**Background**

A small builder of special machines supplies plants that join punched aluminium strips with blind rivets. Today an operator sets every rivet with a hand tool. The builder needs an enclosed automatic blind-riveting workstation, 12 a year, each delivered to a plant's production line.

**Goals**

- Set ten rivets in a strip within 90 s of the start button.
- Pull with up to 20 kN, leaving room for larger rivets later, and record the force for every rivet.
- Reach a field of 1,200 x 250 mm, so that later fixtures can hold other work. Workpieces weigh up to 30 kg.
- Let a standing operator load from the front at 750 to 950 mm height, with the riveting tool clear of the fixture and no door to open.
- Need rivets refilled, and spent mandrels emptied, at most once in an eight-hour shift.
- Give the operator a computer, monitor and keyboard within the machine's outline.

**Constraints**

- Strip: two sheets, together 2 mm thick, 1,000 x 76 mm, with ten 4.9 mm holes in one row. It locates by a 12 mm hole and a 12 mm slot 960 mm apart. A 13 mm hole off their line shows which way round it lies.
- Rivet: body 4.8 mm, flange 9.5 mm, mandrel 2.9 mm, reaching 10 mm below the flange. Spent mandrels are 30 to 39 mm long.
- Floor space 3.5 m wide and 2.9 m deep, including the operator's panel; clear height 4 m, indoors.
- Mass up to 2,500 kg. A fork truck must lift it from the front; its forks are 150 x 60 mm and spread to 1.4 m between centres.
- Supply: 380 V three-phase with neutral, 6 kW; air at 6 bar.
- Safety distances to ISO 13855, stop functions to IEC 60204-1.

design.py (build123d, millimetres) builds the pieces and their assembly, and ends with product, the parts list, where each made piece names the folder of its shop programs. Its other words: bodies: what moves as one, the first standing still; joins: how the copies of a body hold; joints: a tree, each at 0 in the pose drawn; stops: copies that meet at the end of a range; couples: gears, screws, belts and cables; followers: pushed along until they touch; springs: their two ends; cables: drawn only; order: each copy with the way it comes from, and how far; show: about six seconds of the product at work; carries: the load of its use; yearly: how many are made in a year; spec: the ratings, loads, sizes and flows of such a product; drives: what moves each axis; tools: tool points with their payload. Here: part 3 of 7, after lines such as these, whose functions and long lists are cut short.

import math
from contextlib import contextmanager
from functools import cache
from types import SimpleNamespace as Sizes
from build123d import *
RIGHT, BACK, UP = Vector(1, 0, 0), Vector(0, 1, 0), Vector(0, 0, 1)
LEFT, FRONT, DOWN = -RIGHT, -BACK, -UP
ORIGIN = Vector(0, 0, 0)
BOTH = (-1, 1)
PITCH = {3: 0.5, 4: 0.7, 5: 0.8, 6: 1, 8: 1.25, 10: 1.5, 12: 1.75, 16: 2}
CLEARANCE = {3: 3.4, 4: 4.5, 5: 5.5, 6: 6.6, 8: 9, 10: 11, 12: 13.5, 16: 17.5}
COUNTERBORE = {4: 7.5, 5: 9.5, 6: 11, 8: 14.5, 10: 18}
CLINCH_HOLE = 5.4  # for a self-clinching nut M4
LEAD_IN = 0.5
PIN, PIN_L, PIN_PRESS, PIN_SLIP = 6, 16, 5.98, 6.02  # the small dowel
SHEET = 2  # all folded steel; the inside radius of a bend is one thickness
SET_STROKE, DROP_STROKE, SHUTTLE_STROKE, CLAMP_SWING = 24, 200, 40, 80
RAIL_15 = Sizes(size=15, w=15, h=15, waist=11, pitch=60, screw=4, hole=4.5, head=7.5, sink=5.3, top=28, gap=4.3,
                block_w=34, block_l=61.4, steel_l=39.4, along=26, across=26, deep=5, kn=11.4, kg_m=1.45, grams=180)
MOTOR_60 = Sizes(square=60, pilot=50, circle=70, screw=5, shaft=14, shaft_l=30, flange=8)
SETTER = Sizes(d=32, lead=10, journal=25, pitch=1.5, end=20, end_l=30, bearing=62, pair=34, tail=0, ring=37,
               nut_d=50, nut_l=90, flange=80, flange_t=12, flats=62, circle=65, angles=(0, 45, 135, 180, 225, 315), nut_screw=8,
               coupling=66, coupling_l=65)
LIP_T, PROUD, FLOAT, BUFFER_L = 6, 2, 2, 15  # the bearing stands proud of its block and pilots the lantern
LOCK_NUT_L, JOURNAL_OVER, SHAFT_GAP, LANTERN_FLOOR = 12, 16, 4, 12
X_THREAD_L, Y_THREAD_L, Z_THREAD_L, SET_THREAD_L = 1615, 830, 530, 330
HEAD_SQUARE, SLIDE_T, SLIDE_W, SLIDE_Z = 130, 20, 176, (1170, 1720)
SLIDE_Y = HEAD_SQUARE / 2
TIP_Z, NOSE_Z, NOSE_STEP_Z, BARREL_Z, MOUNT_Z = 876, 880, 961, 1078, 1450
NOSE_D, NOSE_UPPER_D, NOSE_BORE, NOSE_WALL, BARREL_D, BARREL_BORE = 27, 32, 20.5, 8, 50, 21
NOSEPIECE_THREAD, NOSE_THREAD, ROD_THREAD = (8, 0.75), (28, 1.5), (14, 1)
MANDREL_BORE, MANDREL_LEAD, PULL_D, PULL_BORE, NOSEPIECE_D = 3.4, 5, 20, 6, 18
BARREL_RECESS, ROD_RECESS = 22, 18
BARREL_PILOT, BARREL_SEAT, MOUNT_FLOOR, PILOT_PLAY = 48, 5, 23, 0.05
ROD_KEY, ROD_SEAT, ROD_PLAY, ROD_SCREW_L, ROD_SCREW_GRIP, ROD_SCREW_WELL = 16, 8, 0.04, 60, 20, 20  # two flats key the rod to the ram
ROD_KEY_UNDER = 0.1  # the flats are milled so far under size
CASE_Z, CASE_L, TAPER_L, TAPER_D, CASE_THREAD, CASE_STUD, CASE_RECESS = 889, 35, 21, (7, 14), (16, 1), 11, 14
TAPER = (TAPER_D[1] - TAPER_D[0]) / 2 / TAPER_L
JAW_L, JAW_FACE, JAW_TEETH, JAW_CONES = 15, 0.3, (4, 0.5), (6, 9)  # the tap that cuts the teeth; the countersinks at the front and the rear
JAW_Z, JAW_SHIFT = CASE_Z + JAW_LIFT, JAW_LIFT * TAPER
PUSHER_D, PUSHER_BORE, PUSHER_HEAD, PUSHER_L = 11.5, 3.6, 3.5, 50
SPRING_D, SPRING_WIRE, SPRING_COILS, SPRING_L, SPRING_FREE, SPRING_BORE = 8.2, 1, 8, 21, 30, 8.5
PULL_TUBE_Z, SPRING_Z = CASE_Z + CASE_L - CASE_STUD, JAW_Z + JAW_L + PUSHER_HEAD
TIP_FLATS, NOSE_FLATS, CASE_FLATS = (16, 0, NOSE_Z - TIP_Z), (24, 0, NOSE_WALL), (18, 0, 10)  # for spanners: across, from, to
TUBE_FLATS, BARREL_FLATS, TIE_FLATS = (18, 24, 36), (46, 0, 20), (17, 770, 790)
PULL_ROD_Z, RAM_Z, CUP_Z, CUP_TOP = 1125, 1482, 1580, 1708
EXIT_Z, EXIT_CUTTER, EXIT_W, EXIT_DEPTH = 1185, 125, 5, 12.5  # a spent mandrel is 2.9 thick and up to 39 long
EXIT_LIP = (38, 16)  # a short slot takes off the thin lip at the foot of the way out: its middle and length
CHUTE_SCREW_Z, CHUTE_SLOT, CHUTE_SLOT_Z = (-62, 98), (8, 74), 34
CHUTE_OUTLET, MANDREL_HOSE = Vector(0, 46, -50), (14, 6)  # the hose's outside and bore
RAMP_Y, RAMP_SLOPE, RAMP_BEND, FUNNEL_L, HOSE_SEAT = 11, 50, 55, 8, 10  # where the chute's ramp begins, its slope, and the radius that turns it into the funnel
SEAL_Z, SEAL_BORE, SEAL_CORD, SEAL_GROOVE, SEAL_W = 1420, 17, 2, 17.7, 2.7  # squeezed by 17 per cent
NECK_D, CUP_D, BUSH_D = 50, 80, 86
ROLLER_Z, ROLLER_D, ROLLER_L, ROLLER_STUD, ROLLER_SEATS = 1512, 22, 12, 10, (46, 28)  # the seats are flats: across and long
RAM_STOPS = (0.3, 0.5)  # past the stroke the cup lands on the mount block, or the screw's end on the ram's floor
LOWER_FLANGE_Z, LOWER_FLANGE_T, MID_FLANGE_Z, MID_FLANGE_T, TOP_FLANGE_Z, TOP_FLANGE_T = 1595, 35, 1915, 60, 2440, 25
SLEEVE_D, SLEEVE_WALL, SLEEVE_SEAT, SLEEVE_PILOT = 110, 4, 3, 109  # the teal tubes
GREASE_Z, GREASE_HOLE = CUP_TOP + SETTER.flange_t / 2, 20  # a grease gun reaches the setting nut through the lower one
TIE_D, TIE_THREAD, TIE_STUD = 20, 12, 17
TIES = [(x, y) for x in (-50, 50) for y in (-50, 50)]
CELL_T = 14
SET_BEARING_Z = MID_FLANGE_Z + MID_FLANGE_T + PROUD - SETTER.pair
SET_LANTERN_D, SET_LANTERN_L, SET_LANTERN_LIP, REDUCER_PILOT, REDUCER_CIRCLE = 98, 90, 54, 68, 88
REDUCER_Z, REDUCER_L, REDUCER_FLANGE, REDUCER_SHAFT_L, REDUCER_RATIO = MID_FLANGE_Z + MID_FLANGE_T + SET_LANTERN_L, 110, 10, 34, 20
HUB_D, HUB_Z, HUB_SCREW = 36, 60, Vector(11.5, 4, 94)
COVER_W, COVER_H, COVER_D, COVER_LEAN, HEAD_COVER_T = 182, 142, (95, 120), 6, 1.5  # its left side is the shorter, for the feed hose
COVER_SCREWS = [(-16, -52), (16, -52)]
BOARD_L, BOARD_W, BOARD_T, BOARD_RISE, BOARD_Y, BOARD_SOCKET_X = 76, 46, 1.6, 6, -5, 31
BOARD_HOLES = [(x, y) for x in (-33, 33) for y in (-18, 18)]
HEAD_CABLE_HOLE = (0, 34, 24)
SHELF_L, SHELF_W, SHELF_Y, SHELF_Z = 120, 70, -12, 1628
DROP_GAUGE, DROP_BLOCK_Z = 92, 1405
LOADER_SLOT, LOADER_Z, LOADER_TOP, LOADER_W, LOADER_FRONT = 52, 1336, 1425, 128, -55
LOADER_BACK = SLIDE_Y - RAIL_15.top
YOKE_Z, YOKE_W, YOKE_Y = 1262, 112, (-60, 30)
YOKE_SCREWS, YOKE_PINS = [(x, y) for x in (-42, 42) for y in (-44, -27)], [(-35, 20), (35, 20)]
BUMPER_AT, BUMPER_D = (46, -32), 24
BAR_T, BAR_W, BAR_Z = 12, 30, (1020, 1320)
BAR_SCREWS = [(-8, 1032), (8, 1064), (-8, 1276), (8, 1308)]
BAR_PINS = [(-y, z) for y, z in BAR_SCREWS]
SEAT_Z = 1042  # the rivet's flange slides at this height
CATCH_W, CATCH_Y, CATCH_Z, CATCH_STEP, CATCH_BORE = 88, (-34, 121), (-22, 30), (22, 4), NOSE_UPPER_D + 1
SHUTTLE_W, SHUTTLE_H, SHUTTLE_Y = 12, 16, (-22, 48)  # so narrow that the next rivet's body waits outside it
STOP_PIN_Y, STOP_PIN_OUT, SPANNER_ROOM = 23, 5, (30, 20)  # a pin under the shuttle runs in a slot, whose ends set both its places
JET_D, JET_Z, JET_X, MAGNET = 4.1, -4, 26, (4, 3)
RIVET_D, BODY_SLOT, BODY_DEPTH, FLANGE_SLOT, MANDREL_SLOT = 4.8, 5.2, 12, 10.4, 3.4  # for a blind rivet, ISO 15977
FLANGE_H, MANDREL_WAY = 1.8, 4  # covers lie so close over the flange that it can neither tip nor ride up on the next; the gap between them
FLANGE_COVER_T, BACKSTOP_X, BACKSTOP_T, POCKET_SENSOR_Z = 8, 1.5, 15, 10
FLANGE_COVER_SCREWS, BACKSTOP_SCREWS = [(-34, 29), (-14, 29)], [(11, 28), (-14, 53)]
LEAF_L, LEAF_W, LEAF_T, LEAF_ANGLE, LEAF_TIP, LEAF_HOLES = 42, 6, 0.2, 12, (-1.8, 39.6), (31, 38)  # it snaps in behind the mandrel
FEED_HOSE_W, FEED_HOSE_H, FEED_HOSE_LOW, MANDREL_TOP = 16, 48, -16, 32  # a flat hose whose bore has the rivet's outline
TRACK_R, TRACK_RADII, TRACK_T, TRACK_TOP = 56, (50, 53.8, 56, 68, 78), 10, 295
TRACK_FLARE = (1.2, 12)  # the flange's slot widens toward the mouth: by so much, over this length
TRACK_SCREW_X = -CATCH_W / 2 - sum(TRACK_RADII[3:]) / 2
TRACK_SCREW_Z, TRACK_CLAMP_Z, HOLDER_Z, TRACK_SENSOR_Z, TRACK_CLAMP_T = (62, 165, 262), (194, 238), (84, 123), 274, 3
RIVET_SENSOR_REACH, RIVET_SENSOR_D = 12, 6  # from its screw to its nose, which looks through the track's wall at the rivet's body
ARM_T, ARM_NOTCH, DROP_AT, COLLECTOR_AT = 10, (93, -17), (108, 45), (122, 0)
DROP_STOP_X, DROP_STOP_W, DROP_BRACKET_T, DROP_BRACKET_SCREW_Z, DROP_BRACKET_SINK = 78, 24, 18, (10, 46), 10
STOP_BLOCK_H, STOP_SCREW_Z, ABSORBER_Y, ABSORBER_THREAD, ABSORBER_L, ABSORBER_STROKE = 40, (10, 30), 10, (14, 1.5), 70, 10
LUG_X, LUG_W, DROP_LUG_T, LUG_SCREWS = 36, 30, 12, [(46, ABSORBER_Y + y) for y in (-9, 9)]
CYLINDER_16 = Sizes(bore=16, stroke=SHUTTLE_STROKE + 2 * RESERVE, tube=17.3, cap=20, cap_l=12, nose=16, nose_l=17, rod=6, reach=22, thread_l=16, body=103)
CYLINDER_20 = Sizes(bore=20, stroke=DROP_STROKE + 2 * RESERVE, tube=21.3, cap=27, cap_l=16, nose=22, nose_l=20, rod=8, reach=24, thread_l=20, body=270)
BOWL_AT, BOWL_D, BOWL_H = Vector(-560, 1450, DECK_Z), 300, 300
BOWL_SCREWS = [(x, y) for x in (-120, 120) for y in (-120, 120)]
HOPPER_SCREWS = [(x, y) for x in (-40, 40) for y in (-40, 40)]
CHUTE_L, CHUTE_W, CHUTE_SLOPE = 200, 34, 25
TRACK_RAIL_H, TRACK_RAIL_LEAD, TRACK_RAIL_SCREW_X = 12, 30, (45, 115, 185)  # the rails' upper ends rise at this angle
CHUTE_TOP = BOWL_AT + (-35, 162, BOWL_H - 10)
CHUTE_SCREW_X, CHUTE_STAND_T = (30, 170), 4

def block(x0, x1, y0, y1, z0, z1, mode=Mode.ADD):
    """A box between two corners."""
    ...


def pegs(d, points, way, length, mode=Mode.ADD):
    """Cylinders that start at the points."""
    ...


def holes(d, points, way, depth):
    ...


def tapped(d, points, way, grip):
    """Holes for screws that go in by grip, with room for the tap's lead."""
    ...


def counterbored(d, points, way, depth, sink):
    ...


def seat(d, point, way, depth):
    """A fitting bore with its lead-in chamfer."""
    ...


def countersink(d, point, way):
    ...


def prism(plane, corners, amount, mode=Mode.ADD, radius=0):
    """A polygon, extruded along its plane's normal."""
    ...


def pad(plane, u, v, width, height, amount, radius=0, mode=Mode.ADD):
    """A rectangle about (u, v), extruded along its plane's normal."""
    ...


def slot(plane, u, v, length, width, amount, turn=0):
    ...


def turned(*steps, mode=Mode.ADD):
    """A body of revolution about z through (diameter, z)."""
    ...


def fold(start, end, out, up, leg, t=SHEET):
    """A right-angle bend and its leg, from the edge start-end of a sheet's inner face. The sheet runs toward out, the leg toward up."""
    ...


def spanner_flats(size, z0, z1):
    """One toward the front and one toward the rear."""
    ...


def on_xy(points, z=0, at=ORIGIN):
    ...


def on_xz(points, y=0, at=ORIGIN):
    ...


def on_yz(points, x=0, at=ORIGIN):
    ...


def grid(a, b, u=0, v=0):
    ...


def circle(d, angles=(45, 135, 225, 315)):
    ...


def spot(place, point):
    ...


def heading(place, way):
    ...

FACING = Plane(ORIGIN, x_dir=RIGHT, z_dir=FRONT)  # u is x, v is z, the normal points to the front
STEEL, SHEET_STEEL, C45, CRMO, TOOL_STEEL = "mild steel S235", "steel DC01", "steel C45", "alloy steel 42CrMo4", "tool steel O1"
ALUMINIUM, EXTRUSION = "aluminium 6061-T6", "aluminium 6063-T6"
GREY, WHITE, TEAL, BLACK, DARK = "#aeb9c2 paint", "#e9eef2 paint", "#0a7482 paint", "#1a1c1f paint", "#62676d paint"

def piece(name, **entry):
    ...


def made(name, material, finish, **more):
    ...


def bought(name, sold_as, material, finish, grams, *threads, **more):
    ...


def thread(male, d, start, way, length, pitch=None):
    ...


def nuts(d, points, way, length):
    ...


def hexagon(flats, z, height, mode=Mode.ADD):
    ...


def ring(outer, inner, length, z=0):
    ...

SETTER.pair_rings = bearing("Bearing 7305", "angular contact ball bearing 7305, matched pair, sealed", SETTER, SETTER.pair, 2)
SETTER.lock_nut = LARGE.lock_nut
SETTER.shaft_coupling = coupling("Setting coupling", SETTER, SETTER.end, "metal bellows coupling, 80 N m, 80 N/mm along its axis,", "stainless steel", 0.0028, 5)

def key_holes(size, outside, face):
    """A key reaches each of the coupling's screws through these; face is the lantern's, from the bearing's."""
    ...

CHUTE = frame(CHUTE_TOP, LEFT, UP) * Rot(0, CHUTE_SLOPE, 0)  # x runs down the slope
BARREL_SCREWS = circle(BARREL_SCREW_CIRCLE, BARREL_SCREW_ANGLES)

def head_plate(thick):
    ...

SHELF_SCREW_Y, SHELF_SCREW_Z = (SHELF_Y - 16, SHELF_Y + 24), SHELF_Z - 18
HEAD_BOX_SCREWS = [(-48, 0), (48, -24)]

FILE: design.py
@made("Top flange", ALUMINIUM, BLACK)
def make_top_flange():
    with BuildPart() as part:
        head_plate(TOP_FLANGE_T)
        seat(SLEEVE_D + 0.2, ORIGIN, UP, SLEEVE_SEAT)
        holes(CLEARANCE[TIE_THREAD], on_xy(TIES), UP, TOP_FLANGE_T)
        holes(HEAD_CABLE_HOLE[2], on_xy([HEAD_CABLE_HOLE[:2]]), UP, TOP_FLANGE_T)
        tapped(3, on_xy(BOARD_HOLES, SLEEVE_SEAT, BACK * BOARD_Y), UP, 9)
        tapped(5, on_xy(HEAD_BOX_SCREWS, TOP_FLANGE_T), DOWN, 9)
    return part.part


LOWER_SLEEVE_Z, UPPER_SLEEVE_Z = LOWER_FLANGE_Z + LOWER_FLANGE_T - SLEEVE_SEAT, MID_FLANGE_Z + MID_FLANGE_T


@made("Lower sleeve", ALUMINIUM, TEAL)
def make_lower_sleeve():
    length = MID_FLANGE_Z + SLEEVE_SEAT - LOWER_SLEEVE_Z
    end = [(SLEEVE_D - 2 * SLEEVE_WALL, 0), (SLEEVE_PILOT - 1, 0), (SLEEVE_PILOT, LEAD_IN), (SLEEVE_PILOT, SLEEVE_SEAT + 1), (SLEEVE_D, SLEEVE_SEAT + 1)]
    with BuildPart() as part:  # its turned ends square and centre the screw's bearings on the ram's bush
        turned(*end, *[(d, length - z) for d, z in reversed(end)])
        holes(GREASE_HOLE, [(-SLEEVE_D / 2, 0, GREASE_Z - LOWER_SLEEVE_Z)], RIGHT, 2 * SLEEVE_WALL)
    return part.part


@bought("Sleeve plug", f"rubber blanking plug for a {GREASE_HOLE} mm hole", "rubber EPDM", "black rubber", 3, flexible=True)
def make_sleeve_plug():
    d, deep = GREASE_HOLE, SLEEVE_WALL + 1
    with BuildPart() as plug:
        turned((0, -deep - 2), (d - 1, -deep - 2), (d + 2, -deep), (d, -deep), (d, 0), (d + 5, 0), (d + 3, 1.5), (0, 1.5))
    return plug.part


@made("Upper sleeve", ALUMINIUM, TEAL)
def make_upper_sleeve():
    return ring(SLEEVE_D, SLEEVE_D - 2 * SLEEVE_WALL, TOP_FLANGE_Z + SLEEVE_SEAT - UPPER_SLEEVE_Z)


def stud(size, shoulder, way, length):
    """The outline of a threaded end from its shoulder: relief, thread and chamfer."""
    d, pitch = size
    relief, root = 2 * pitch, round(d - 1.5 * pitch, 1)
    return [(root, shoulder), (root, shoulder + way * relief), (d, shoulder + way * relief), (d, shoulder + way * (length - pitch)), (d - 2 * pitch, shoulder + way * length)]


def stud_thread(size, shoulder, way, length):
    return thread(True, size[0], (0, 0, shoulder + way * 2 * size[1]), UP * way, length - 2 * size[1], size[1])


def bore_thread(size, z, way, length):
    return thread(False, size[0], (0, 0, z), UP * way, length, size[1])


TIE_L = TOP_FLANGE_Z - 1 - LOWER_FLANGE_Z - LOWER_FLANGE_T  # 1 mm short, so that the nuts clamp the sleeves
TIE_ENDS = [((TIE_THREAD, PITCH[TIE_THREAD]), 0, -1, LOWER_FLANGE_T + TIE_STUD), ((TIE_THREAD, PITCH[TIE_THREAD]), TIE_L, 1, TOP_FLANGE_T + 16)]


@made("Tie rod", C45, "blackened steel", threads=[stud_thread(*end) for end in TIE_ENDS])
def make_tie_rod():
    low, high = (stud(*end) for end in TIE_ENDS)
    with BuildPart() as part:
        turned((0, low[-1][1]), *reversed(low), (TIE_D, 0), (TIE_D, TIE_L), *high, (0, high[-1][1]))
        spanner_flats(*TIE_FLATS)
    return part.part


NUT_ROOM, SCREW_ROOM = CUP_TOP - SETTER.nut_l + SETTER.flange_t - 2 - RAM_Z, SET_BEARING_Z - SET_THREAD_L - SET_STROKE - RAM_STOPS[1] - RAM_Z


ROD_SCREW_Z, PULL_ROD_L = ROD_SEAT + ROD_SCREW_L - ROD_SCREW_GRIP, RAM_Z + ROD_SEAT - PULL_ROD_Z
ROD_FLATS = (ROD_KEY - ROD_KEY_UNDER, PULL_ROD_L - ROD_SEAT - 2, PULL_ROD_L + 5)


@made("Setting ram", CRMO, "bright steel")
def make_setting_ram():
    cup, top, roller, (across_seats, seat_l) = CUP_Z - RAM_Z, CUP_TOP - RAM_Z, ROLLER_Z - RAM_Z, ROLLER_SEATS
    with BuildPart() as part:
        turned((CLEARANCE[12], 0), (NECK_D - 2, 0), (NECK_D, 1), (NECK_D, cup), (CUP_D - 2, cup), (CUP_D, cup + 1), (CUP_D, top), (SETTER.nut_d + 1, top), (SETTER.nut_d, top - LEAD_IN),
               (SETTER.nut_d, NUT_ROOM), (SETTER.d + 2, NUT_ROOM), (SETTER.d + 2, SCREW_ROOM), (ROD_SCREW_WELL, SCREW_ROOM), (ROD_SCREW_WELL, ROD_SCREW_Z), (CLEARANCE[12], ROD_SCREW_Z))
        pad(Plane.XY, 0, 0, PULL_D + ROD_PLAY, ROD_KEY + ROD_PLAY, ROD_SEAT, 4, Mode.SUBTRACT)
        tapped(SETTER.nut_screw, on_xy(circle(SETTER.circle, [angle + 90 for angle in SETTER.angles]), top), DOWN, 18)
        for s in BOTH:
            block(s * across_seats / 2, s * NECK_D, -NECK_D, NECK_D, roller - seat_l / 2, roller + seat_l / 2, Mode.SUBTRACT)
            holes(ROLLER_STUD, [(s * across_seats / 2, 0, roller)], LEFT * s, across_seats / 2)
    return part.part


@bought("Guide roller", f"stud cam follower {ROLLER_D} x {ROLLER_L}, short stud M{ROLLER_STUD}", "bearing steel", "ground steel", 42, thread(True, ROLLER_STUD, ORIGIN, DOWN, 13))
def make_guide_roller():
    with BuildPart() as roller:
        turned((0, -13), (ROLLER_STUD, -13), (ROLLER_STUD, 0), (16, 0), (16, 0.6), (ROLLER_D, 0.6), (ROLLER_D, 0.6 + ROLLER_L), (0, 0.6 + ROLLER_L))
        hexagon(5, ROLLER_L - 4, 5, Mode.SUBTRACT)
    return roller.part


@made("Pull rod", CRMO, "bright steel", threads=[bore_thread(ROD_THREAD, 0, 1, 16)])
def make_pull_rod():
    exit_z, (low, high) = EXIT_Z - PULL_ROD_Z, (SEAL_Z - PULL_ROD_Z + s * SEAL_W / 2 for s in BOTH)
    with BuildPart() as part:
        turned((0, 0), (PULL_D, 0), (PULL_D, low), (SEAL_GROOVE, low), (SEAL_GROOVE, high), (PULL_D, high), (PULL_D, PULL_ROD_L - LEAD_IN), (PULL_D - 1, PULL_ROD_L), (0, PULL_ROD_L))
        spanner_flats(*ROD_FLATS)
        tapped(12, [(0, 0, PULL_ROD_L)], DOWN, ROD_SCREW_GRIP)
        holes(ROD_THREAD[0], [ORIGIN], UP, ROD_RECESS)
        holes(EXIT_W, [ORIGIN], UP, exit_z - 4)
        holes(EXIT_CUTTER, [(-EXIT_W / 2, PULL_D / 2 - EXIT_DEPTH + EXIT_CUTTER / 2, exit_z)], RIGHT, EXIT_W)  # its arc turns the spent mandrel outward
        slot(FACING.offset(-PULL_D / 2), 0, *EXIT_LIP, EXIT_W, PULL_D / 2, 90)
    return part.part


@piece("Rod seal", bought=f"ORING {SEAL_BORE}x{SEAL_CORD}")
def make_rod_seal():
    with BuildPart() as seal:  # it makes the suction draw through the nose
        Torus((SEAL_BORE + SEAL_CORD) / 2, SEAL_CORD / 2)
    return seal.part


PULL_TUBE_ENDS = [(CASE_THREAD, CASE_STUD, -1, CASE_STUD), (ROD_THREAD, PULL_ROD_Z - PULL_TUBE_Z, 1, 14)]


@made("Pull tube", CRMO, "bright steel", threads=[stud_thread(*end) for end in PULL_TUBE_ENDS])
def make_pull_tube():
    low, high = (stud(*end) for end in PULL_TUBE_ENDS)
    with BuildPart() as part:
        turned((PULL_BORE, 0), *reversed(low), (PULL_D, low[0][1]), (PULL_D, high[0][1]), *high, (PULL_BORE, high[-1][1]))
        holes(SPRING_BORE, [ORIGIN], UP, SPRING_Z + SPRING_L - PULL_TUBE_Z)
        spanner_flats(*TUBE_FLATS)
    return part.part


@made("Jaw case", CRMO, "blackened steel", threads=[bore_thread(CASE_THREAD, CASE_L, -1, CASE_STUD + 1)])
def make_jaw_case():
    small, large = TAPER_D
    with BuildPart() as part:
        turned((small, 0), (PULL_D - 4, 0), (PULL_D, 2), (PULL_D, CASE_L), (CASE_THREAD[0], CASE_L), (CASE_THREAD[0], CASE_L - CASE_RECESS), (large, TAPER_L))
        spanner_flats(*CASE_FLATS)
    return part.part


JAW_D, JAW_GROOVE = TAPER_D[0] + 2 * TAPER * JAW_L, Vector(0, -JAW_SHIFT, 0)


@made("Jaw", TOOL_STEEL, "bright steel")
def make_jaw():
    with BuildPart() as part:  # less than half of a cone, so that it bears on its back; its groove lies on the tool axis when it is open
        turned((0, 0), (TAPER_D[0], 0), (JAW_D, JAW_L), (0, JAW_L))
        block(-JAW_D, JAW_D, -JAW_D, JAW_FACE, 0, JAW_L, Mode.SUBTRACT)
        holes(JAW_TEETH[0], [JAW_GROOVE], UP, JAW_L)
        countersink(JAW_CONES[0], JAW_GROOVE, UP)
        countersink(JAW_CONES[1], JAW_GROOVE + UP * JAW_L, DOWN)
    return part.part


@made("Jaw pusher", CRMO, "bright steel")
def make_jaw_pusher():
    tip, stem = PUSHER_BORE + 0.6, PULL_BORE - 0.4
    nose, rim = ((d - JAW_CONES[1]) / 2 for d in (tip, PUSHER_D))
    with BuildPart() as part:  # its cone has no shoulder, so that it spreads the jaws against their taper wherever they stand
        turned((PUSHER_BORE, nose), (tip, nose), (PUSHER_D, rim), (PUSHER_D, PUSHER_HEAD), (stem, PUSHER_HEAD), (stem, PUSHER_L - LEAD_IN), (stem - 1, PUSHER_L), (PUSHER_BORE, PUSHER_L))
    return part.part


@made("Jaw spring", "spring steel", "bright steel")
def make_jaw_spring():
    return ring(SPRING_D, SPRING_D - 2 * SPRING_WIRE, SPRING_L)


NOSEPIECE_END = (NOSEPIECE_THREAD, NOSE_Z - TIP_Z, 1, NOSE_WALL)


@made("Nosepiece", TOOL_STEEL, "bright steel", threads=[stud_thread(*NOSEPIECE_END)])
def make_nosepiece():
    end = stud(*NOSEPIECE_END)
    cone = [(d, JAW_Z - TIP_Z + (JAW_CONES[0] - d) / 2) for d in (end[-1][0], JAW_TEETH[0])]
    with BuildPart() as part:  # its shoulder takes the setting force; its cone lifts and spreads the jaws when they come forward
        turned((MANDREL_LEAD, 0), (NOSEPIECE_D - 4, 0), (NOSEPIECE_D, 1), (NOSEPIECE_D, NOSE_Z - TIP_Z), *end, *cone, (MANDREL_BORE, cone[-1][1]), (MANDREL_BORE, (MANDREL_LEAD - MANDREL_BORE) / 2))
        spanner_flats(*TIP_FLATS)
    return part.part


NOSE_END = (NOSE_THREAD, BARREL_Z - NOSE_Z, 1, 16)


@made("Nose tube", CRMO, "grey steel", threads=[stud_thread(*NOSE_END), bore_thread(NOSEPIECE_THREAD, 0, 1, NOSE_WALL)])
def make_nose_tube():
    end, step = stud(*NOSE_END), NOSE_STEP_Z - NOSE_Z
    with BuildPart() as part:
        turned((NOSEPIECE_THREAD[0], 0), (NOSE_D - 4, 0), (NOSE_D, 2), (NOSE_D, step), (NOSE_UPPER_D, step + 3), (NOSE_UPPER_D, BARREL_Z - NOSE_Z), *end,
               (NOSE_BORE, end[-1][1]), (NOSE_BORE, NOSE_WALL), (NOSEPIECE_THREAD[0], NOSE_WALL))
        spanner_flats(*NOSE_FLATS)
    return part.part

@made("Barrel", CRMO, "grey steel", threads=[bore_thread(NOSE_THREAD, 0, 1, 19)])
def make_barrel():
    step, top, exit_z = MOUNT_Z - 1 - BARREL_Z, MOUNT_Z + BARREL_SEAT - BARREL_Z, EXIT_Z - BARREL_Z
    with BuildPart() as part:
        turned((NOSE_THREAD[0], 0), (BARREL_D - 4, 0), (BARREL_D, 2), (BARREL_D, step), (BARREL_PILOT, step), (BARREL_PILOT, top - LEAD_IN), (BARREL_PILOT - 1, top),
               (BARREL_BORE + 2, top), (BARREL_BORE, top - 3), (BARREL_BORE, BARREL_RECESS), (NOSE_THREAD[0], BARREL_RECESS))
        tapped(6, on_xy(BARREL_SCREWS, top), DOWN, 12)
        spanner_flats(*BARREL_FLATS)
        slot(FACING.offset(-BARREL_D / 2), 0, exit_z + CHUTE_SLOT_Z, CHUTE_SLOT[1], CHUTE_SLOT[0], BARREL_D / 2, 90)
        holes(4, [(0, BARREL_D / 2, exit_z + z) for z in CHUTE_SCREW_Z], FRONT, 9)
    return part.part


@made("Mandrel chute", "PA12", "black plastic")
def make_mandrel_chute():
    wall, roof, way, (outside, bore) = BARREL_D / 2, 85, CHUTE_SLOT[0], MANDREL_HOSE
    (_, y, mouth), (low, high) = CHUTE_OUTLET, CHUTE_SCREW_Z
    neck, turn = mouth + HOSE_SEAT + FUNNEL_L, 90 - RAMP_SLOPE
    centre, radii = Vector(y - RAMP_BEND, neck), [RAMP_BEND + s * way / 2 for s in BOTH]
    sill, lip = (centre + RIGHT.rotate(Axis.Z, turn) * r for r in radii)
    crest, back = sill.Y + (sill.X - RAMP_Y) * math.tan(math.radians(RAMP_SLOPE)), lip.X + 3
    with BuildPart() as part:  # the mandrel flies clear of the rod into this chamber, which is too narrow for it to lie across, and slides end first down ramp, bend and funnel into the hose
        prism(Plane.YZ.offset(-10), [(20, low - 7), (wall + 6, low - 7), (wall + 6, mouth), (y + 11, mouth), (y + 11, neck), (back, crest), (back, roof + 3), (wall + 6, roof + 3), (wall + 6, high + 7), (20, high + 7)], 20)
        holes(BARREL_D, [(0, 0, low - 7)], UP, high - low + 14)  # bedded on the barrel in sealant
        block(0.25 - way / 2, way / 2 - 0.25, RAMP_Y, wall + 1, CHUTE_SLOT_Z + (way - CHUTE_SLOT[1]) / 2, crest)  # a tongue in the barrel's slot: one that falls short slides down it
        with BuildSketch(Plane.YZ):
            with BuildLine():
                inner, outer = CenterArc(centre, radii[0], 0, turn), CenterArc(centre, radii[1], 0, turn)
                Line(inner @ 0, outer @ 0)
                Polyline(sill, (RAMP_Y, crest), (RAMP_Y, roof), (lip.X, roof), lip)
            make_face()
        extrude(amount=way / 2, both=True, mode=Mode.SUBTRACT)
        with Locations((0, y, neck - FUNNEL_L / 2)):
            Cone(bore / 2, 0.75 * way, FUNNEL_L, mode=Mode.SUBTRACT)
        holes(outside, [CHUTE_OUTLET], UP, HOSE_SEAT)
        holes(CLEARANCE[4], [(0, back, z) for z in CHUTE_SCREW_Z], FRONT, back)
    return part.part


@bought("Load cell", "ring load cell 30 kN, strain gauge bridge, 62 x 44 x 14", "stainless steel", "stainless steel", 150)
def make_load_cell():
    return ring(SETTER.bearing - 0.2, 44, CELL_T)


@made("Setting lantern", ALUMINIUM, "aluminium")
def make_setting_lantern():
    d, length, bore, lip, recess = SETTER.bearing, SET_LANTERN_L, REDUCER_PILOT, SET_LANTERN_LIP, PROUD + 0.1
    with BuildPart() as part:  # its recess clears the bearings, so that only the setting force reaches the load cell
        turned((d, 0), (SET_LANTERN_D, 0), (SET_LANTERN_D, length), (bore + 1, length), (bore, length - LEAD_IN), (bore, LANTERN_FLOOR), (lip, LANTERN_FLOOR), (lip, recess), (d, recess))
        holes(CLEARANCE[5], on_xy(circle(REDUCER_CIRCLE)), UP, length)
        key_holes(SETTER, SET_LANTERN_D / 2, PROUD)
    return part.part


REDUCER = f"planetary gearbox 80, ratio {REDUCER_RATIO}, 110 N m, round flange"
REDUCER_TAPS = on_xy(circle(MOTOR_60.circle), REDUCER_L)


@bought("Reducer case", REDUCER, "steel", "grey steel", 2300, *nuts(MOTOR_60.screw, REDUCER_TAPS, DOWN, 15))
def make_reducer_case():
    bore = SETTER.end + 0.06
    with BuildPart() as case:
        turned((bore, -3), (REDUCER_PILOT, -3), (REDUCER_PILOT, 0), (SET_LANTERN_D, 0), (SET_LANTERN_D, REDUCER_FLANGE), (78, REDUCER_FLANGE), (78, REDUCER_L),
               (MOTOR_60.pilot, REDUCER_L), (MOTOR_60.pilot, REDUCER_L - 4), (HUB_D + 0.06, REDUCER_L - 4), (HUB_D + 0.06, HUB_Z), (bore, HUB_Z))
        holes(9, [HUB_SCREW], BACK, 40)  # for the hub's screw
        holes(CLEARANCE[5], on_xy(circle(REDUCER_CIRCLE)), UP, REDUCER_FLANGE)
        holes(MOTOR_60.screw, REDUCER_TAPS, DOWN, 15)
    return case.part


@bought("Reducer output", REDUCER, "steel", "bright steel", 230)
def make_reducer_output():
    with BuildPart() as shaft:
        pegs(SETTER.end, [(0, 0, -REDUCER_SHAFT_L)], UP, REDUCER_SHAFT_L + HUB_Z)
    return shaft.part


@bought("Reducer input", REDUCER, "steel", "bright steel", 290, thread(False, 4, HUB_SCREW + FRONT * 4.5, FRONT, 9))
def make_reducer_input():
    with BuildPart() as hub:  # a slit hub, drawn shut on the motor's shaft
        pegs(HUB_D, [(0, 0, HUB_Z + 0.2)], UP, REDUCER_L - HUB_Z - 6)
        holes(MOTOR_60.shaft, [(0, 0, REDUCER_L)], DOWN, MOTOR_60.shaft_l + 1)
        block(0, HUB_D, -0.5, 0.5, REDUCER_L - MOTOR_60.shaft_l, REDUCER_L, Mode.SUBTRACT)
        holes(COUNTERBORE[4], [HUB_SCREW], BACK, HUB_D)
        holes(CLEARANCE[4], [HUB_SCREW], FRONT, 4)
        holes(4, [HUB_SCREW], FRONT, HUB_D)
    return hub.part


@made("Force board", "FR4", "green plastic")
def make_force_board():
    with BuildPart() as part:
        pad(Plane.XY, 0, 0, BOARD_L, BOARD_W, BOARD_T)
        holes(3.2, on_xy(BOARD_HOLES), UP, BOARD_T)
    return part.part


@bought("Board spacer", f"spacer sleeve 3.2 x 6 x {BOARD_RISE}", "PA6", "white plastic", 1)
def make_board_spacer():
    return ring(6, 3.2, BOARD_RISE)


@bought("Head junction box", "junction box with terminals, air bulkheads and glands", "aluminium", "#8d969c paint", 780)
def make_head_junction_box():
    with BuildPart() as box:
        pad(Plane.XY, 45, 0, 204, 68, 3, 5)
        pad(Plane.XY, 0, 12, 72, 80, 55, 6)
        pad(Plane.XY, 104, 0, 86, 68, 40, 6)
        block(30, 70, -8, 30, 0, 40)
        pegs(30, [(0, 12, 55)], UP, 16)
        holes(CLEARANCE[5], on_xy(HEAD_BOX_SCREWS), UP, 3)
    return box.part


COVER_Y = -HEAD_SQUARE / 2 - 5


@made("Head cover", SHEET_STEEL, "#f6f8fa paint")
def make_head_cover():
    t, lean = HEAD_COVER_T, math.radians(COVER_LEAN)
    low, high, inner = COVER_W / 2 - 2 * t, COVER_W / 2 - 2 * t - COVER_H * math.tan(lean), COVER_Y + t
    with BuildPart() as part:
        prism(FACING.offset(-inner), [(-low, t), (low, t), (high, COVER_H + t), (-high, COVER_H + t)], t)
        for s, deep in zip(BOTH, COVER_D):
            fold((s * low, inner, t), (s * high, inner, COVER_H + t), Vector(s * math.cos(lean), 0, math.sin(lean)), BACK, deep, t)
        fold((-28, inner, t), (28, inner, t), DOWN, BACK, 23, t)
        holes(CLEARANCE[4], on_xy(COVER_SCREWS), DOWN, t)
    return part.part


VALVE_AT, SWITCH_AT = Vector(26, 0, 0), Vector(102, 0, 0)
SHELF_UNIT_SCREWS = [(0, -26), (0, 26)]
SHELF_NUTS = on_xy(SHELF_UNIT_SCREWS, 0, VALVE_AT) + on_xy(SHELF_UNIT_SCREWS, 0, SWITCH_AT)


@made("Valve shelf", SHEET_STEEL, WHITE)
def make_valve_shelf():
    with BuildPart() as part:  # the origin lies on its top, at the flange's side
        block(2 * SHEET, SHELF_L, -SHELF_W / 2, SHELF_W / 2, -SHEET, 0)
        fold((2 * SHEET, -SHELF_W / 2, -SHEET), (2 * SHEET, SHELF_W / 2, -SHEET), LEFT, DOWN, 24)
        holes(CLEARANCE[5], [(0, y - SHELF_Y, SHELF_SCREW_Z - SHELF_Z) for y in SHELF_SCREW_Y], RIGHT, SHEET)
        holes(CLINCH_HOLE, SHELF_NUTS, DOWN, SHEET)
    return part.part


def shelf_unit(wide, high, ports):
    with BuildPart() as unit:
        pad(Plane.XY, 0, 0, wide, 64, 3, 3)
        pad(Plane.XY, 0, 0, wide, 40, high, 3)
        pegs(13, on_xy(ports, high), UP, 12)
        holes(CLEARANCE[4], on_xy(SHELF_UNIT_SCREWS), UP, 3)
    return unit.part


@bought("Loader valves", "pneumatic solenoid valves 5/2 and 5/3 and a creep valve, M5, 24 V DC, on a manifold with piloted check valves", "aluminium", "aluminium", 190)
def make_loader_valves():
    return shelf_unit(36, 40, [(-8, -10), (9, 9)])


@bought("Vacuum switch", "vacuum ejector 120 l/min with valve and pressure switch, 24 V DC", "PBT", "black plastic", 85)
def make_vacuum_switch():
    return shelf_unit(32, 22, [(-8, 0)])


# ================================================================ Rivet loader
def fork_slot(z0, z1):
    slot(Plane.XY.offset(z0), 0, 50, 100 + LOADER_SLOT, LOADER_SLOT, z1 - z0, 90)


LOADER_BLOCK_SCREWS = [p for s in BOTH for p in grid(RAIL_15.across, RAIL_15.along, s * DROP_GAUGE / 2, DROP_BLOCK_Z - LOADER_Z)]
LOADER_SINK, PIN_SEAT = 56, PIN_L / 2 + 2


@made("Loader saddle", ALUMINIUM, BLACK)
def make_loader_saddle():
    high = LOADER_TOP - LOADER_Z
    with BuildPart() as part:
        block(-LOADER_W / 2, LOADER_W / 2, LOADER_FRONT, LOADER_BACK, 0, high)
        fork_slot(0, high)
        counterbored(4, on_xz(LOADER_BLOCK_SCREWS, LOADER_FRONT), BACK, LOADER_BACK - LOADER_FRONT, LOADER_SINK)
        tapped(6, on_xy(YOKE_SCREWS), UP, 16)
        holes(PIN_SLIP, on_xy(YOKE_PINS), UP, PIN_SEAT)
        tapped(6, [(s * BUMPER_AT[0], BUMPER_AT[1], high) for s in BOTH], DOWN, 10)
        tapped(6, on_xy(LUG_SCREWS, high), DOWN, 13)
    return part.part


@bought("Bumper", f"polyurethane buffer {BUMPER_D} x 25 with stud M6", "TPU", "#8fb43a plastic", 20, thread(True, 6, ORIGIN, DOWN, 10))
def make_bumper():
    with BuildPart() as bumper:
        turned((0, -10), (6, -10), (6, 0), (BUMPER_D, 0), (BUMPER_D, MOUNT_Z - LOADER_TOP - 2), (BUMPER_D - 4, MOUNT_Z - LOADER_TOP), (0, MOUNT_Z - LOADER_TOP))
    return bumper.part


def bar_seat(side, pair, z):
    """Two screws and two dowels hold each end of a bar."""
    tapped(5, on_yz(BAR_SCREWS[pair], side * CATCH_W / 2, DOWN * z), LEFT * side, 10)
    holes(PIN_PRESS, on_yz(BAR_PINS[pair], side * CATCH_W / 2, DOWN * z), LEFT * side, PIN_SEAT)


@made("Loader yoke", ALUMINIUM, "#7d838a paint")
def make_loader_yoke():
    high = LOADER_Z - YOKE_Z
    with BuildPart() as part:
        block(-YOKE_W / 2, YOKE_W / 2, *YOKE_Y, 0, high)
        fork_slot(0, high)
        for s in BOTH:
            block(s * CATCH_W / 2, s * YOKE_W, -BAR_W / 2 - 0.1, BAR_W / 2 + 0.1, 0, high, Mode.SUBTRACT)
            bar_seat(s, slice(2, 4), YOKE_Z)
        holes(PIN_PRESS, on_xy(YOKE_PINS, high), DOWN, PIN_SEAT)
        holes(CLEARANCE[6], on_xy(YOKE_SCREWS), UP, high)
        tapped(8, on_xz([(-22, 48), (22, 48)], YOKE_Y[0]), BACK, 12)
    return part.part


@made("Loader bar", STEEL, "blackened steel")
def make_loader_bar():
    with BuildPart() as part:
        block(-BAR_T / 2, BAR_T / 2, -BAR_W / 2, BAR_W / 2, 0, BAR_Z[1] - BAR_Z[0])
        holes(CLEARANCE[5], on_yz(BAR_SCREWS, -BAR_T / 2, DOWN * BAR_Z[0]), RIGHT, BAR_T)
        holes(PIN_SLIP, on_yz(BAR_PINS, -BAR_T / 2, DOWN * BAR_Z[0]), RIGHT, BAR_T)
        holes(4, [(0, -BAR_W / 2, SEAT_Z + HOLDER_Z[0] + k * (HOLDER_Z[1] - HOLDER_Z[0]) - BAR_Z[0]) for k in range(4)], BACK, BAR_W)
    return part.part


WAY_W, WAY_Y, WAY_R = SHUTTLE_W + 0.2, (SHUTTLE_Y[0] - 7, CATCH_Y[1] - CYLINDER_16.nose_l), 5.5


PIN_WAY = (STOP_PIN_Y + SHUTTLE_STROKE / 2, SHUTTLE_STROKE + PIN, PIN + 0.2)  # its middle, length and width


def shuttle_way(front, low, top):
    """The land for the covers, the shuttle's channel with the stop pin's slot, the rivet's way into it, and the cylinder's thread."""
    block(-CATCH_W, CATCH_W, front, WAY_Y[1], FLANGE_H, top, Mode.SUBTRACT)
    pad(Plane.XY.offset(-SHUTTLE_H), 0, sum(WAY_Y) / 2, WAY_W, WAY_Y[1] - WAY_Y[0], SHUTTLE_H + top, WAY_R, Mode.SUBTRACT)
    pad(Plane.XY.offset(-SHUTTLE_H), 0, WAY_Y[1] - SPANNER_ROOM[1] / 2, *SPANNER_ROOM, SHUTTLE_H + top, WAY_R, Mode.SUBTRACT)
    slot(Plane.XY.offset(low), 0, *PIN_WAY, -SHUTTLE_H - low, 90)
    rivet_slot(-CATCH_W / 2, 0, SHUTTLE_STROKE)
    holes(CYLINDER_16.nose, [(0, CATCH_Y[1], -SHUTTLE_H / 2)], FRONT, CYLINDER_16.nose_l)


def rivet_slot(x0, x1, y):
    block(x0, x1, y - BODY_SLOT / 2, y + BODY_SLOT / 2, -BODY_DEPTH, 0, Mode.SUBTRACT)
    block(x0, x1, y - FLANGE_SLOT / 2, y + FLANGE_SLOT / 2, 0, FLANGE_H, Mode.SUBTRACT)


CYLINDER_THREAD = [thread(False, CYLINDER_16.nose, (0, CATCH_Y[1], -SHUTTLE_H / 2), FRONT, CYLINDER_16.nose_l, 1.5)]
NOSE_SENSOR_AT, SIGHT_W, SIGHT_Z = (33, -22), 4, 19
NOSE_SENSOR_NECK = 6  # its thread stands so far out of the nest, for the nut that locks it with its lens toward the mandrel
SIGHT_ANGLE = math.degrees(math.atan2(NOSE_SENSOR_AT[1], NOSE_SENSOR_AT[0]))


@made("Catching nest", "aluminium 7075-T6", "grey anodised aluminium", threads=CYLINDER_THREAD)
def make_catching_nest():
    x, y = NOSE_SENSOR_AT
    with BuildPart() as part:  # the origin lies on the tool axis, at the flange's seat
        block(-CATCH_W / 2, CATCH_W / 2, *CATCH_Y, *CATCH_Z)
        block(-CATCH_W, CATCH_W, CATCH_STEP[0], CATCH_Y[1], CATCH_STEP[1], CATCH_Z[1], Mode.SUBTRACT)
        shuttle_way(CATCH_STEP[0], *CATCH_Z)
        holes(CATCH_BORE, [(0, 0, CATCH_Z[0])], UP, CATCH_Z[1] - CATCH_Z[0])
        for s in BOTH:
            bar_seat(s, slice(2), SEAT_Z)
        tapped(4, on_xy(FLANGE_COVER_SCREWS + BACKSTOP_SCREWS, FLANGE_H), DOWN, 10)
        tapped(8, on_xy([NOSE_SENSOR_AT], CATCH_Z[1]), DOWN, 12)
        slot(Plane.XY.offset(SIGHT_Z), x / 2, y / 2, math.hypot(x, y) + SIGHT_W, SIGHT_W, CATCH_Z[1] - SIGHT_Z, SIGHT_ANGLE)  # the sensor sees the mandrel through this
    return part.part


@bought("Nose sensor", "photoelectric switch 24 V PNP, M8 nose with side optics, 50 mm range, background suppression", "stainless steel", "white plastic", 35,
        thread(True, 8, (0, 0, NOSE_SENSOR_NECK), DOWN, 12 + NOSE_SENSOR_NECK))
def make_nose_sensor():
    with BuildPart() as sensor:
        turned((0, -12), (8, -12), (8, NOSE_SENSOR_NECK), (15, NOSE_SENSOR_NECK), (15, 14), (12, 14), (12, 96), (7, 102), (0, 102))
        holes(3, [(-4, 0, -8)], RIGHT, 1)  # lens
    return sensor.part


COVER_LEAD, BACKSTOP_LEAD, FLANGE_LEAD = Vector(-CATCH_W / 2 - 3, SHUTTLE_STROKE - 2, FLANGE_H), Vector(BACKSTOP_X - 4, SHUTTLE_STROKE, FLANGE_H), 10


@made("Flange cover", C45, "grey steel")
def make_flange_cover():
    with BuildPart() as part:  # it holds the flange down from the track to the pocket
        block(-CATCH_W / 2, -MANDREL_WAY / 2, CATCH_STEP[0], SHUTTLE_STROKE - MANDREL_WAY / 2, FLANGE_H, FLANGE_H + FLANGE_COVER_T)
        countersink(FLANGE_LEAD, COVER_LEAD, UP)
        holes(CLEARANCE[4], on_xy(FLANGE_COVER_SCREWS, FLANGE_H), UP, FLANGE_COVER_T)
    return part.part


LEAF = Pos(*LEAF_TIP, POCKET_SENSOR_Z) * Rot(0, 0, -LEAF_ANGLE)  # the leaf's back lies along this frame's -x
LEAF_SCREWS = [(-x, 0, 0) for x in LEAF_HOLES]
BACKSTOP_RIGHT, BACKSTOP_BACK, SENSOR_THREAD = 18, 60, (5, 0.5)
POCKET_SENSOR_AT = Vector(BACKSTOP_RIGHT, SHUTTLE_STROKE, POCKET_SENSOR_Z)


def backstop_blank():
    root, end = (tuple(spot(LEAF, (-x, 0, 0)))[:2] for x in (LEAF_HOLES[0] - 3, LEAF_L))
    with BuildPart() as part:
        prism(Plane.XY.offset(FLANGE_H), [end, root, (BACKSTOP_X, root[1]), (BACKSTOP_X, CATCH_STEP[0]), (BACKSTOP_RIGHT, CATCH_STEP[0]), (BACKSTOP_RIGHT, BACKSTOP_BACK), (end[0], BACKSTOP_BACK)], BACKSTOP_T)
    return part.part


@made("Mandrel stop", C45, "grey steel", threads=[thread(False, SENSOR_THREAD[0], POCKET_SENSOR_AT, LEFT, BACKSTOP_RIGHT - BACKSTOP_X, SENSOR_THREAD[1])])
def make_mandrel_stop():
    blank = backstop_blank()
    with BuildPart() as part:  # the mandrel meets it above the rivet's centre of mass, as the body meets the pocket's end below
        add(blank)
        countersink(FLANGE_LEAD, BACKSTOP_LEAD, UP)
        holes(CLEARANCE[4], on_xy(BACKSTOP_SCREWS, FLANGE_H), UP, BACKSTOP_T)
        holes(SENSOR_THREAD[0], [POCKET_SENSOR_AT], LEFT, BACKSTOP_RIGHT - BACKSTOP_X)
        tapped(3, [spot(LEAF, p) for p in LEAF_SCREWS], heading(LEAF, BACK), 6)
    return part.part


@made("Catch spring", "spring steel", "bright steel", flexible=True)
def make_catch_spring():
    with BuildPart() as part:
        pad(FACING, -LEAF_L / 2, 0, LEAF_L, LEAF_W, LEAF_T)
        holes(3.2, LEAF_SCREWS, FRONT, LEAF_T)
    return part.part


@bought("Pocket sensor", "inductive proximity switch 24 V PNP, M5 x 0.5, flush, 1.5 mm range, with collar", "stainless steel", "stainless steel", 4, thread(True, SENSOR_THREAD[0], ORIGIN, DOWN, 16, SENSOR_THREAD[1]))
def make_pocket_sensor():
    with BuildPart() as sensor:  # its face stands half a millimetre behind the mandrel's stop
        pegs(SENSOR_THREAD[0], [(0, 0, -16)], UP, 26)
        hexagon(8, 0, 2.5)
    return sensor.part


POCKET_END = RIVET_D / 2  # a body that lies against it stands on the shuttle's middle


@made("Shuttle", "stainless steel 303", "stainless steel")
def make_shuttle():
    with BuildPart() as part:  # not magnetic, so that the loader's magnet reaches the mandrel
        block(-SHUTTLE_W / 2, SHUTTLE_W / 2, *SHUTTLE_Y, -SHUTTLE_H, 0)
        slot(Plane.XY.offset(-BODY_DEPTH), POCKET_END - SHUTTLE_W, 0, 2 * SHUTTLE_W, BODY_SLOT, BODY_DEPTH)
        tapped(CYLINDER_16.rod, [(0, SHUTTLE_Y[1], -SHUTTLE_H / 2)], FRONT, 11)
        holes(PIN_PRESS, [(0, STOP_PIN_Y, -SHUTTLE_H)], UP, SHUTTLE_H)
        holes(JET_D, [(SHUTTLE_W / 2, 0, JET_Z)], LEFT, SHUTTLE_W / 2)  # lets the escapement's jet into the pocket, and takes the loader's magnet
    return part.part


def track_band(inner, outer, y, depth, mode=Mode.ADD):
    """A band between two radii along the track's quarter circle and its upright run."""
    x = -CATCH_W / 2
    with BuildSketch(FACING.offset(-y)) as band:
        with BuildLine():
            for r in (inner, outer):
                CenterArc((x, TRACK_R), r, 180, 90)
                Line((x - r, TRACK_R), (x - r, TRACK_TOP))
            Line((x, TRACK_R - inner), (x, TRACK_R - outer))
            Line((x - inner, TRACK_TOP), (x - outer, TRACK_TOP))
        make_face()
    extrude(band.sketch, abs(depth), dir=BACK * math.copysign(1, depth), mode=mode)


TRACK_SCREWS = [(TRACK_SCREW_X, z) for z in TRACK_SCREW_Z] + [(x - CATCH_W / 2, z + TRACK_R) for x, z in circle(sum(TRACK_RADII[3:]), (250,))]
TRACK_CLAMPS, FLARE_X = [(TRACK_SCREW_X, z) for z in TRACK_CLAMP_Z], -CATCH_W / 2 - TRACK_RADII[1]
TRACK_SLOTS = list(zip(TRACK_RADII, TRACK_RADII[1:], (MANDREL_SLOT, FLANGE_SLOT, BODY_SLOT)))


def track_blank(side):
    with BuildPart() as part:
        track_band(TRACK_RADII[0], TRACK_RADII[-1], 0, side * TRACK_T)
    return part.part


def track_half(side):
    """Half of the T-slot that turns the rivets upright; it parts on y = 0."""
    blank = track_blank(side)
    with BuildPart() as part:
        add(blank)
        for inner, outer, wide in TRACK_SLOTS:
            track_band(inner, outer, 0, side * wide / 2, Mode.SUBTRACT)
        prism(FACING.offset(-FLANGE_SLOT / 2), [(FLARE_X, TRACK_TOP - TRACK_FLARE[1]), (FLARE_X + TRACK_FLARE[0], TRACK_TOP), (FLARE_X, TRACK_TOP)], FLANGE_SLOT, Mode.SUBTRACT)
        if side > 0:
            holes(CLEARANCE[4], on_xz(TRACK_SCREWS), BACK, TRACK_T)
            holes(4, on_xz(TRACK_CLAMPS), BACK, TRACK_T)
        else:
            holes(4, on_xz(TRACK_SCREWS + [(TRACK_SCREW_X, z) for z in (*HOLDER_Z, TRACK_SENSOR_Z)]), FRONT, TRACK_T)
            holes(CLEARANCE[4], on_xz(TRACK_CLAMPS), FRONT, TRACK_T)
            holes(RIVET_SENSOR_D + 0.5, [(TRACK_SCREW_X + RIVET_SENSOR_REACH, 0, TRACK_SENSOR_Z)], FRONT, TRACK_T)
    return part.part


@made("Front track half", C45, "grey steel")
def make_front_track_half():
    return track_half(-1)


@made("Rear track half", C45, "grey steel")
def make_rear_track_half():
    return track_half(1)


@made("Track clamp", "stainless steel 304", "stainless steel")
def make_track_clamp():
    with BuildPart() as part:
        pad(FACING, 8, 0, 34, 10, TRACK_CLAMP_T, 2)
        holes(CLEARANCE[4], [ORIGIN], FRONT, TRACK_CLAMP_T)
    return part.part


HOLDER_Y = (BAR_W / 2, SHUTTLE_STROKE - TRACK_T)
BAR_X = (CATCH_W + BAR_T) / 2


@made("Track holder", STEEL, "blackened steel")
def make_track_holder():
    with BuildPart() as part:
        block(TRACK_SCREW_X - 5, -CATCH_W / 2, *HOLDER_Y, -6, 6)
        holes(CLEARANCE[4], [(x, HOLDER_Y[0], 0) for x in (TRACK_SCREW_X, -BAR_X)], BACK, HOLDER_Y[1] - HOLDER_Y[0])
    return part.part


@bought("Rivet sensor", "miniature inductive switch 24 V PNP for a feed track, all metals, 2 mm range", "PBT", "#555b61 plastic", 10)
def make_rivet_sensor():
    with BuildPart() as sensor:
        pad(FACING, 6, 0, 24, 16, 8, 2)
        pegs(RIVET_SENSOR_D, [(RIVET_SENSOR_REACH, 0, 0)], BACK, TRACK_T - BODY_SLOT / 2 - 0.2)
        holes(CLEARANCE[4], [ORIGIN], FRONT, 8)
    return sensor.part


COLLECTOR_SCREWS = [(-12, 0), (12, 0)]


@made("Loader arm", ALUMINIUM, "aluminium")
def make_loader_arm():
    with BuildPart() as part:
        x, y = ARM_NOTCH  # it passes the shock absorber
        prism(Plane.XY.offset(-ARM_T), [(30, -56), (162, -56), (162, 26), (122, 58), (x, 58), (x, y), (30, y)], ARM_T, radius=6)
        holes(CLEARANCE[6], on_xy([p for p in YOKE_SCREWS if p[0] > 0]), DOWN, ARM_T)
        holes(CYLINDER_20.rod + 2, on_xy([DROP_AT]), DOWN, ARM_T)  # the rod finds its own line, and two nuts lock it there
        holes(CLEARANCE[5], on_xy(COLLECTOR_SCREWS, 0, Vector(*COLLECTOR_AT, 0)), DOWN, ARM_T)
    return part.part


BRACKET_LEG, BRACKET_TOP = [DROP_STOP_X + s * 10 - DROP_AT[0] for s in BOTH], DROP_BRACKET_SCREW_Z[1] + 10


@made("Drop bracket", ALUMINIUM, "aluminium", threads=[thread(False, CYLINDER_20.nose, ORIGIN, DOWN, DROP_BRACKET_T, 1.5)])
def make_drop_bracket():
    back = SLIDE_Y - DROP_AT[1]
    with BuildPart() as part:
        block(BRACKET_LEG[0], 18, -18, back, -DROP_BRACKET_T, 0)
        block(*BRACKET_LEG, -18, back, 0, BRACKET_TOP)
        holes(CYLINDER_20.nose, [ORIGIN], DOWN, DROP_BRACKET_T)
        counterbored(6, [(sum(BRACKET_LEG) / 2, -18, z) for z in DROP_BRACKET_SCREW_Z], BACK, 18 + back, DROP_BRACKET_SINK)  # the lug passes in front of the heads
    return part.part


@made("Stop block", ALUMINIUM, "aluminium", threads=[thread(False, ABSORBER_THREAD[0], ORIGIN, UP, STOP_BLOCK_H, ABSORBER_THREAD[1])])
def make_stop_block():
    back = SLIDE_Y - ABSORBER_Y
    with BuildPart() as part:
        block(-DROP_STOP_W / 2, DROP_STOP_W / 2, -DROP_STOP_W / 2, back, 0, STOP_BLOCK_H)
        holes(ABSORBER_THREAD[0], [ORIGIN], UP, STOP_BLOCK_H)
        tapped(8, [(0, back, z) for z in STOP_SCREW_Z], FRONT, 20)
    return part.part


@made("Drop lug", C45, "blackened steel")
def make_drop_lug():
    with BuildPart() as part:
        block(LUG_X, DROP_STOP_X + 10, ABSORBER_Y - LUG_W / 2, ABSORBER_Y + LUG_W / 2, 0, DROP_LUG_T)
        holes(CLEARANCE[6], on_xy(LUG_SCREWS), UP, DROP_LUG_T)
    return part.part


# The loader brings 0.8 J, and air and weight add 2.8 J over the absorber's stroke
ABSORBER = f"hydraulic shock absorber M{ABSORBER_THREAD[0]} x {ABSORBER_THREAD[1]} with return spring and stop collar, stroke {ABSORBER_STROKE}, 15 J"


@bought("Absorber body", ABSORBER, "steel", "blackened steel", 55, thread(True, ABSORBER_THREAD[0], DOWN * 4, DOWN, ABSORBER_L - 10, ABSORBER_THREAD[1]))
def make_absorber_body():
    d, length = ABSORBER_THREAD[0], ABSORBER_L
    with BuildPart() as body:  # the origin lies on the collar, where the loader comes to rest
        turned((4.06, 0), (d - 2, 0), (d - 2, -4), (d, -4), (d, 6 - length), (d - 4, 6 - length), (d - 4, -length), (0, -length), (0, -40), (4.06, -40))
    return body.part


@bought("Absorber rod", ABSORBER, "steel", "chrome", 4)
def make_absorber_rod():
    with BuildPart() as rod:
        pegs(4, [(0, 0, ABSORBER_STROKE)], DOWN, 39)
    return rod.part


@bought("Absorber nut", f"thin lock nut M{ABSORBER_THREAD[0]} x {ABSORBER_THREAD[1]}", "steel", "blackened steel", 4, thread(False, ABSORBER_THREAD[0], ORIGIN, UP, 5, ABSORBER_THREAD[1]))
def make_absorber_nut():
    with BuildPart() as nut:
        hexagon(17, 0, 5)
        holes(ABSORBER_THREAD[0], [ORIGIN], UP, 5)
    return nut.part


@bought("Mandrel collector", "mandrel collector with suction port, 24 V passage sensor and sensor terminals", "aluminium", "#f0f2f4 paint", 420, *nuts(5, on_xy(COLLECTOR_SCREWS), UP, 12))
def make_mandrel_collector():
    with BuildPart() as box:
        pad(Plane.XY, 0, 0, 42, 42, 150, 3)
        block(-22, 22, -22, 22, 66, 72)  # the seam of its lid
        pegs(22, [(0, -21, 40)], FRONT, 10)  # emptying plug
        holes(12, [(0, -31, 40)], BACK, 8)
        prism(FACING.offset(10), [(-4, 70), (22, 70), (50, 82), (50, 92), (22, 82), (-4, 78)], 14, radius=2)  # the lid's latch
        pegs(24, [(0, 0, 150)], UP, 20)
        holes(5, on_xy(COLLECTOR_SCREWS), UP, 12)
    return box.part


# ================================================================ Feeder and air
@bought("Bowl feeder", "vibratory bowl feeder 300 with its controller, 220 V 150 W, tooled for blind rivets", "stainless steel", "stainless steel", 32000)
def make_bowl_feeder():
    floor = BOWL_H - 110
    with BuildPart() as feeder:
        pad(Plane.XY, 0, 0, 270, 270, 12, 15)
        steps = [(d, floor + 20 + 22 * k) for k in (3, 2, 1, 0) for d in (200 + 28 * k, 172 + 28 * k)]
        turned((0, 12), (230, 12), (230, floor - 20), (120, floor - 10), (120, floor), (210, floor), (BOWL_D, BOWL_H - 20), (BOWL_D, BOWL_H), (BOWL_D - 16, BOWL_H),
               *steps, (172, floor + 6), (0, floor + 16))
        x, y, z = CHUTE_TOP - BOWL_AT
        block(x + 2, 40, y - 26, y + CHUTE_W / 2, z - 20, z)  # outlet rail
        prism(FACING.offset(-BOWL_D), [(x + 2, BOWL_H), (x + 2, z), (x + 2 + 50 * math.tan(math.radians(CHUTE_SLOPE)), z - 50), (x - 40, z - 50), (x - 40, BOWL_H)], BOWL_D - y + CHUTE_W / 2 + 1, Mode.SUBTRACT)
        block(x + 2, 40, y - BODY_SLOT / 2, y + BODY_SLOT / 2, z - BODY_DEPTH, z, Mode.SUBTRACT)
        block(x + 2, 40, y - 26, y - 8, z, BOWL_H, Mode.SUBTRACT)
        holes(CLEARANCE[8], on_xy(BOWL_SCREWS), UP, 12)
    return feeder.part


@bought("Hopper", "rivet hopper 10 litres on a stand, vibrating chute 220 V 30 W, level switch", "stainless steel", "stainless steel", 11000)
def make_hopper():
    x, y = 190, -40
    with BuildPart() as hopper:
        for mode, wall in ((Mode.ADD, 0), (Mode.SUBTRACT, 4)):
            for z, size in ((400 + wall, 70), (560, 240), (640, 240)):
                with BuildSketch(Plane.XY.offset(z)):
                    with Locations((x - 90, y)):
                        Rectangle(size - wall, size - wall)
            loft(ruled=True, mode=mode)
        pad(Plane.XY, 0, 0, 110, 110, 12, 10)
        pegs(45, [ORIGIN], UP, 370)
        block(-25, x - 60, y - 30, 25, 345, 375)
        block(x - 128, x, y - 38, y + 38, 372, 402)
        block(x - 50, x, y - 36, y + 36, 375, 402, Mode.SUBTRACT)
        holes(CLEARANCE[8], on_xy(HOPPER_SCREWS), UP, 12)
    return hopper.part


CHUTE_SCREWS = [(x, -22) for x in CHUTE_SCREW_X]
CHUTE_H = 36
ESCAPEMENT = CHUTE * Pos(CHUTE_L + CATCH_W / 2, -SHUTTLE_STROKE, 0)
TONGUE_L, ESCAPEMENT_LOW = 30, -28
TONGUE_SCREWS = [(8, 0), (22, 0)]
TRACK_RAIL_W, TRACK_RAIL_Y = (CHUTE_W - MANDREL_WAY) / 2, (CHUTE_W + MANDREL_WAY) / 4
TRACK_RAIL_SCREWS = [(x, s * TRACK_RAIL_Y) for x in TRACK_RAIL_SCREW_X for s in BOTH]
LID_SPOTS, LID_T, SOCKET_L, SOCKET_WALL, SOCKET_TAB = [(-22, -22), (17, 74)], 4, 20, 2.5, 5


@made("Sloping track", C45, "bright steel")
def make_sloping_track():
    with BuildPart() as part:  # the escapement stands on its tongue
        block(0, CHUTE_L + TONGUE_L, -CHUTE_W / 2, CHUTE_W / 2, -CHUTE_H, FLANGE_H)
        block(CHUTE_L, CHUTE_L + TONGUE_L, -CHUTE_W, CHUTE_W, ESCAPEMENT_LOW, FLANGE_H, Mode.SUBTRACT)
        rivet_slot(0, CHUTE_L, 0)
        tapped(4, on_xy(TRACK_RAIL_SCREWS, FLANGE_H), DOWN, 8)
        holes(5, on_xz(CHUTE_SCREWS, -CHUTE_W / 2), BACK, CHUTE_W)
        holes(CLEARANCE[4], on_xy(TONGUE_SCREWS, -CHUTE_H, RIGHT * CHUTE_L), UP, CHUTE_H)
    return part.part


@made("Track rail", C45, "bright steel")
def make_track_rail():
    ramp = TRACK_RAIL_H / math.tan(math.radians(TRACK_RAIL_LEAD))
    with BuildPart() as part:  # two of them hold the flanges down and guide the mandrels
        prism(FACING.offset(-TRACK_RAIL_W / 2), [(ramp, 0), (CHUTE_L, 0), (CHUTE_L, TRACK_RAIL_H), (0, TRACK_RAIL_H)], TRACK_RAIL_W)
        holes(CLEARANCE[4], [(x, 0, 0) for x in TRACK_RAIL_SCREW_X], UP, TRACK_RAIL_H)
    return part.part


@made("Escapement", "aluminium 7075-T6", "aluminium", threads=CYLINDER_THREAD)
def make_escapement():
    low = ESCAPEMENT_LOW
    with BuildPart() as part:  # at the end of the shuttle's stroke a jet blows the rivet out of its pocket, into the hose
        block(-CATCH_W / 2, JET_X, *CATCH_Y, low, CATCH_STEP[1])
        shuttle_way(CATCH_Y[0], low, CATCH_STEP[1])
        rivet_slot(-CATCH_W / 2, 0, 0)
        holes(5, [(JET_X, 0, JET_Z)], LEFT, JET_X)
        tapped(4, on_xy(LID_SPOTS, FLANGE_H), DOWN, 8)
        tapped(4, on_xy(TONGUE_SCREWS, low, Vector(-CATCH_W / 2, SHUTTLE_STROKE, 0)), UP, 8)
    return part.part


def hose_socket(plane):
    """A sleeve along the plane's normal, into which the feed hose is bonded; u runs along the rivet."""
    for grow, mode in ((2 * SOCKET_WALL, Mode.ADD), (0.2, Mode.SUBTRACT)):
        pad(plane, FEED_HOSE_LOW + FEED_HOSE_H / 2, 0, FEED_HOSE_H + grow, FEED_HOSE_W + grow, SOCKET_L, 2 + grow / 2, mode)
